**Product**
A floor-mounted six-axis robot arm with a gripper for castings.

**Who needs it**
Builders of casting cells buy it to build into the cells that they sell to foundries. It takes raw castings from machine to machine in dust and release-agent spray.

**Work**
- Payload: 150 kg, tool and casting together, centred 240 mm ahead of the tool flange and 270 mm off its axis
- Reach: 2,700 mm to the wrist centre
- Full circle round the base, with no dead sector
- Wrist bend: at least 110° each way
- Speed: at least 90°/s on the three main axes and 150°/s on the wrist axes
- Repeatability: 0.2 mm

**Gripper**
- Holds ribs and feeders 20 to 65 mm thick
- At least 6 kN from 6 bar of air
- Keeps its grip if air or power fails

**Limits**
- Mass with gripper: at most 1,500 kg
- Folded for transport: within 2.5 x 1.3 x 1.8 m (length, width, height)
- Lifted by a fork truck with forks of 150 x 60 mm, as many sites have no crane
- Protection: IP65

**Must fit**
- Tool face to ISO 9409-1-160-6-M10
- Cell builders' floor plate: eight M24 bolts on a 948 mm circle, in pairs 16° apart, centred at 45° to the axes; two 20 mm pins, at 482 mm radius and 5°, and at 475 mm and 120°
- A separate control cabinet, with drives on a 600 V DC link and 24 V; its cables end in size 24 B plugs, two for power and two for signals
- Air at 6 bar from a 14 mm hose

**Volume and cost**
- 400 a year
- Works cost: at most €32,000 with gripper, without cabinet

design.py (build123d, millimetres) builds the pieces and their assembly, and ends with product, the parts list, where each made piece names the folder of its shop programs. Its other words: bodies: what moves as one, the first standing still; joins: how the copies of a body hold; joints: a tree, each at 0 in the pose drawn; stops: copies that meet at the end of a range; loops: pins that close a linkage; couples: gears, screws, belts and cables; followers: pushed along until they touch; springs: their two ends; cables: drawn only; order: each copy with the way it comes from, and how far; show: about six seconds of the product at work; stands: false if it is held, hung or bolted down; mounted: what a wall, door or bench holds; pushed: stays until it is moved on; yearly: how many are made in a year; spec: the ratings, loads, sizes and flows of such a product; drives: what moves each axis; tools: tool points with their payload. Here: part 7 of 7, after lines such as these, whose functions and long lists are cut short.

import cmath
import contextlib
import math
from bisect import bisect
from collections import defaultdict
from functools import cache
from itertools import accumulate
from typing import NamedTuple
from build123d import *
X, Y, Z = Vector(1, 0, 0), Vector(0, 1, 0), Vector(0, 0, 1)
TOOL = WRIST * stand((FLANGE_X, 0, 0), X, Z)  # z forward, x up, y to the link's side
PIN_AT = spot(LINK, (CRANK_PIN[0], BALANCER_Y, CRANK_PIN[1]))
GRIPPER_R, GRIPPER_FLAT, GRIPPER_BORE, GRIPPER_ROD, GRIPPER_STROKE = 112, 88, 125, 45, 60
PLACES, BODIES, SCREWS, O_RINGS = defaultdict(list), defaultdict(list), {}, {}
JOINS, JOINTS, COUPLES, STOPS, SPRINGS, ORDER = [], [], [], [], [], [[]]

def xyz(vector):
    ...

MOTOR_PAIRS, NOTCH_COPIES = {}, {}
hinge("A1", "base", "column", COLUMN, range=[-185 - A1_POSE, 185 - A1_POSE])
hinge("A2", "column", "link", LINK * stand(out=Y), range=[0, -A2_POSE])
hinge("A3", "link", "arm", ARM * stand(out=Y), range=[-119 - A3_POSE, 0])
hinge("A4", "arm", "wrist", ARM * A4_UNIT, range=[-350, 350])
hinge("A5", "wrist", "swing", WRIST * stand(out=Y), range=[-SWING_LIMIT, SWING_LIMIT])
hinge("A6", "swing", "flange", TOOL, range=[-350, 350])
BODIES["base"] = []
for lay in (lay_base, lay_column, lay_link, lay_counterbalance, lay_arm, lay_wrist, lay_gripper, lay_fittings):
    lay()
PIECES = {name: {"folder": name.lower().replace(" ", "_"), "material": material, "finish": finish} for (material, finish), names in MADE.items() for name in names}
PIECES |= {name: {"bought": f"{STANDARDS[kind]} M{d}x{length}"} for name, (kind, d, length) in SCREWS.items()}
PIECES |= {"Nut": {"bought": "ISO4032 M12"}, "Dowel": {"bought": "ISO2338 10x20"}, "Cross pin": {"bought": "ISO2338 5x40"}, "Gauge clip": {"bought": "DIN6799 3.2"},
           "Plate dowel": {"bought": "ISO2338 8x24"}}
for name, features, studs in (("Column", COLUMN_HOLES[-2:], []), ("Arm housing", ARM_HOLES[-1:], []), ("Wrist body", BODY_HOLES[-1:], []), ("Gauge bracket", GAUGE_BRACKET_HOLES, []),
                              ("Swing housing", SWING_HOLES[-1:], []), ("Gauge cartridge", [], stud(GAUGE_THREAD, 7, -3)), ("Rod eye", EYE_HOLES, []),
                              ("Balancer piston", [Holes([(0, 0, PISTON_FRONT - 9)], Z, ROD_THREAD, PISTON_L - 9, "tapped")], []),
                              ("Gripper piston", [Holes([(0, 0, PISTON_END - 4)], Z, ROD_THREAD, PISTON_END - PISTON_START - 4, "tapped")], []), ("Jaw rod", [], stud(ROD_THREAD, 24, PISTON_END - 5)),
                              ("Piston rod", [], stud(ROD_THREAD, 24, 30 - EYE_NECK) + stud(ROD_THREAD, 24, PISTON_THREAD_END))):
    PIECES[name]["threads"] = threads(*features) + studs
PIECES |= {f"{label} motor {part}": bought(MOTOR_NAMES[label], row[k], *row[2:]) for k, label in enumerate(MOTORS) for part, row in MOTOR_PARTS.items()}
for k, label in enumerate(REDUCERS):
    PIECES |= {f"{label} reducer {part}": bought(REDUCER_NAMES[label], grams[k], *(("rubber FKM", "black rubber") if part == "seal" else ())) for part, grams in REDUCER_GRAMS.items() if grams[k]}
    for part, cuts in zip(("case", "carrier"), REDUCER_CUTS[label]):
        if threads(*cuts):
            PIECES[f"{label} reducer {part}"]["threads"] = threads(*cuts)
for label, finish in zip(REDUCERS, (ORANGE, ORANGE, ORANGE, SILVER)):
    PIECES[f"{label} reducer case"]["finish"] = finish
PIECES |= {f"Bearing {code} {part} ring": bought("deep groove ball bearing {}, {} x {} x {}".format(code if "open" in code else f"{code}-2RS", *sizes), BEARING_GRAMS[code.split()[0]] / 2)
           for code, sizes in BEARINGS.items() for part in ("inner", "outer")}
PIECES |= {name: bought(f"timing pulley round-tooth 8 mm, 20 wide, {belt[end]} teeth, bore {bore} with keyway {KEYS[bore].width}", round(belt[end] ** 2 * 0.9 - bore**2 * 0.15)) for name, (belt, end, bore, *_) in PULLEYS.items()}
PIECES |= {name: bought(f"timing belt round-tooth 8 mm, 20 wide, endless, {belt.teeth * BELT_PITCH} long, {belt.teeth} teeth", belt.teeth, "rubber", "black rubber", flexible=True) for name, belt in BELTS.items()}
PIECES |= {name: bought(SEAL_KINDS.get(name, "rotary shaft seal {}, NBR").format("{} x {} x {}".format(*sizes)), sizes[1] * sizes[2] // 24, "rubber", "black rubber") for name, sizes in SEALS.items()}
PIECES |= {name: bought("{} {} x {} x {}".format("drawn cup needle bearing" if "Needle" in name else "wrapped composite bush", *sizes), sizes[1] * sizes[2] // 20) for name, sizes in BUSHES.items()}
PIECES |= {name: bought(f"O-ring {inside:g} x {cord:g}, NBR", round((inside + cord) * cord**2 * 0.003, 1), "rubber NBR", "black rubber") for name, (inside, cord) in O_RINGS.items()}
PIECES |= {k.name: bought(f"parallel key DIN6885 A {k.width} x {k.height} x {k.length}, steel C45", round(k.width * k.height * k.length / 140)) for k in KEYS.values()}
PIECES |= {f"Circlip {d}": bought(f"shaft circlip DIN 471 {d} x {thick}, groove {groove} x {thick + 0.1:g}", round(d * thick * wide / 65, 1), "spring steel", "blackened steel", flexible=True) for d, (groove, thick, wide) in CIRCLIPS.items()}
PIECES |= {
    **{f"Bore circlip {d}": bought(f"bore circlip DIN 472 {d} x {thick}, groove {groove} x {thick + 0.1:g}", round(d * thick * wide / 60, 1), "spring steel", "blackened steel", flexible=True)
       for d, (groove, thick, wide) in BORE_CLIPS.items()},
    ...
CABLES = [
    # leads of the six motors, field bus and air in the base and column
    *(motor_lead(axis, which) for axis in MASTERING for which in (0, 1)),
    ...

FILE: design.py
# Torque at the joint: rated and peak, N m; speed, degrees a second. Rated is the motor's torque by the ratio (184, 198, 198, 116, 113, 80) and an efficiency of 0.78 to 0.86.
# With the counterbalance A2 holds 3.3 kN m at most. The A6 motor turns with A5 as well as with A4, of which "with" names one
DRIVES = {"A1": (4270, 10000, 110), "A2": (4590, 11000, 110), "A3": (4400, 9000, 100), "A4": (1000, 2400, 170), "A5": (980, 2300, 170), "A6": (700, 1650, 238)}

product = {
    "name": "Six-axis foundry robot, 150 kg, with casting gripper",
    "yearly": 400,
    "pieces": PIECES,
    "bodies": dict(BODIES),
    "joins": JOINS,
    "joints": JOINTS,
    "loops": [{"between": ["piston rod", "link"], "at": xyz(PIN_AT), "axis": xyz(Y)}],
    "couples": COUPLES,
    "stops": STOPS,
    "springs": SPRINGS,
    "followers": [{"joint": "trailing stop", "between": ["Stop slider-1", "Stop pin-1"], "pushed": True}],
    "drives": [*({"joint": axis, "by": MOTOR_PAIRS[axis], "rated": rated, "peak": peak, "speed": speed, "brake": True, **({"with": "A4"} if axis in ("A5", "A6") else {})}
                 for axis, (rated, peak, speed) in DRIVES.items()),
               {"joint": "gripper", "by": ["Gripper housing-1", "Gripper piston-1"], "rated": 6400, "peak": 7300, "speed": 120}],
    "tools": [{"on": "Tool flange-1", "at": xyz(TOOL.position), "payload_kg": 150}],
    "cables": CABLES,
    "order": ORDER[0],
    "show": [{"move": {"A2": 62, "A3": -66}, "seconds": 1.1},
             {"move": {"A1": 55, "A2": 108, "A3": -78, "A5": 58, "A6": 90}, "seconds": 1.1},
             {"move": {"gripper": GRIPPER_STROKE}, "seconds": 0.5},
             {"move": {"A1": 0, "A2": 70, "A3": -90, "A4": 90, "A5": -30}, "seconds": 1},
             {"move": {"A1": -70, "A2": 100, "A3": -80, "A4": 0, "A5": 60, "A6": -90}, "seconds": 1.1},
             {"move": {"gripper": 0}, "seconds": 0.5},
             {"move": {"A1": 0, "A2": 0, "A3": 0, "A5": 0, "A6": 0}, "seconds": 1.6}],
    "stands": False,
    "mounted": ["Base frame-1"],
    "spec": {"grams": 1320000, "ip": 65, "mates": [["Tool flange-1", "PCD 160"]],
             "loads": [{"in": "Cylinder barrel-1", "bar": 250}, {"in": "Gripper housing-1", "bar": 6}, {"on": "Tool flange-1", "newtons": 1500, "way": [0, 0, -1], "at": xyz(TOOL.position)}]},
}
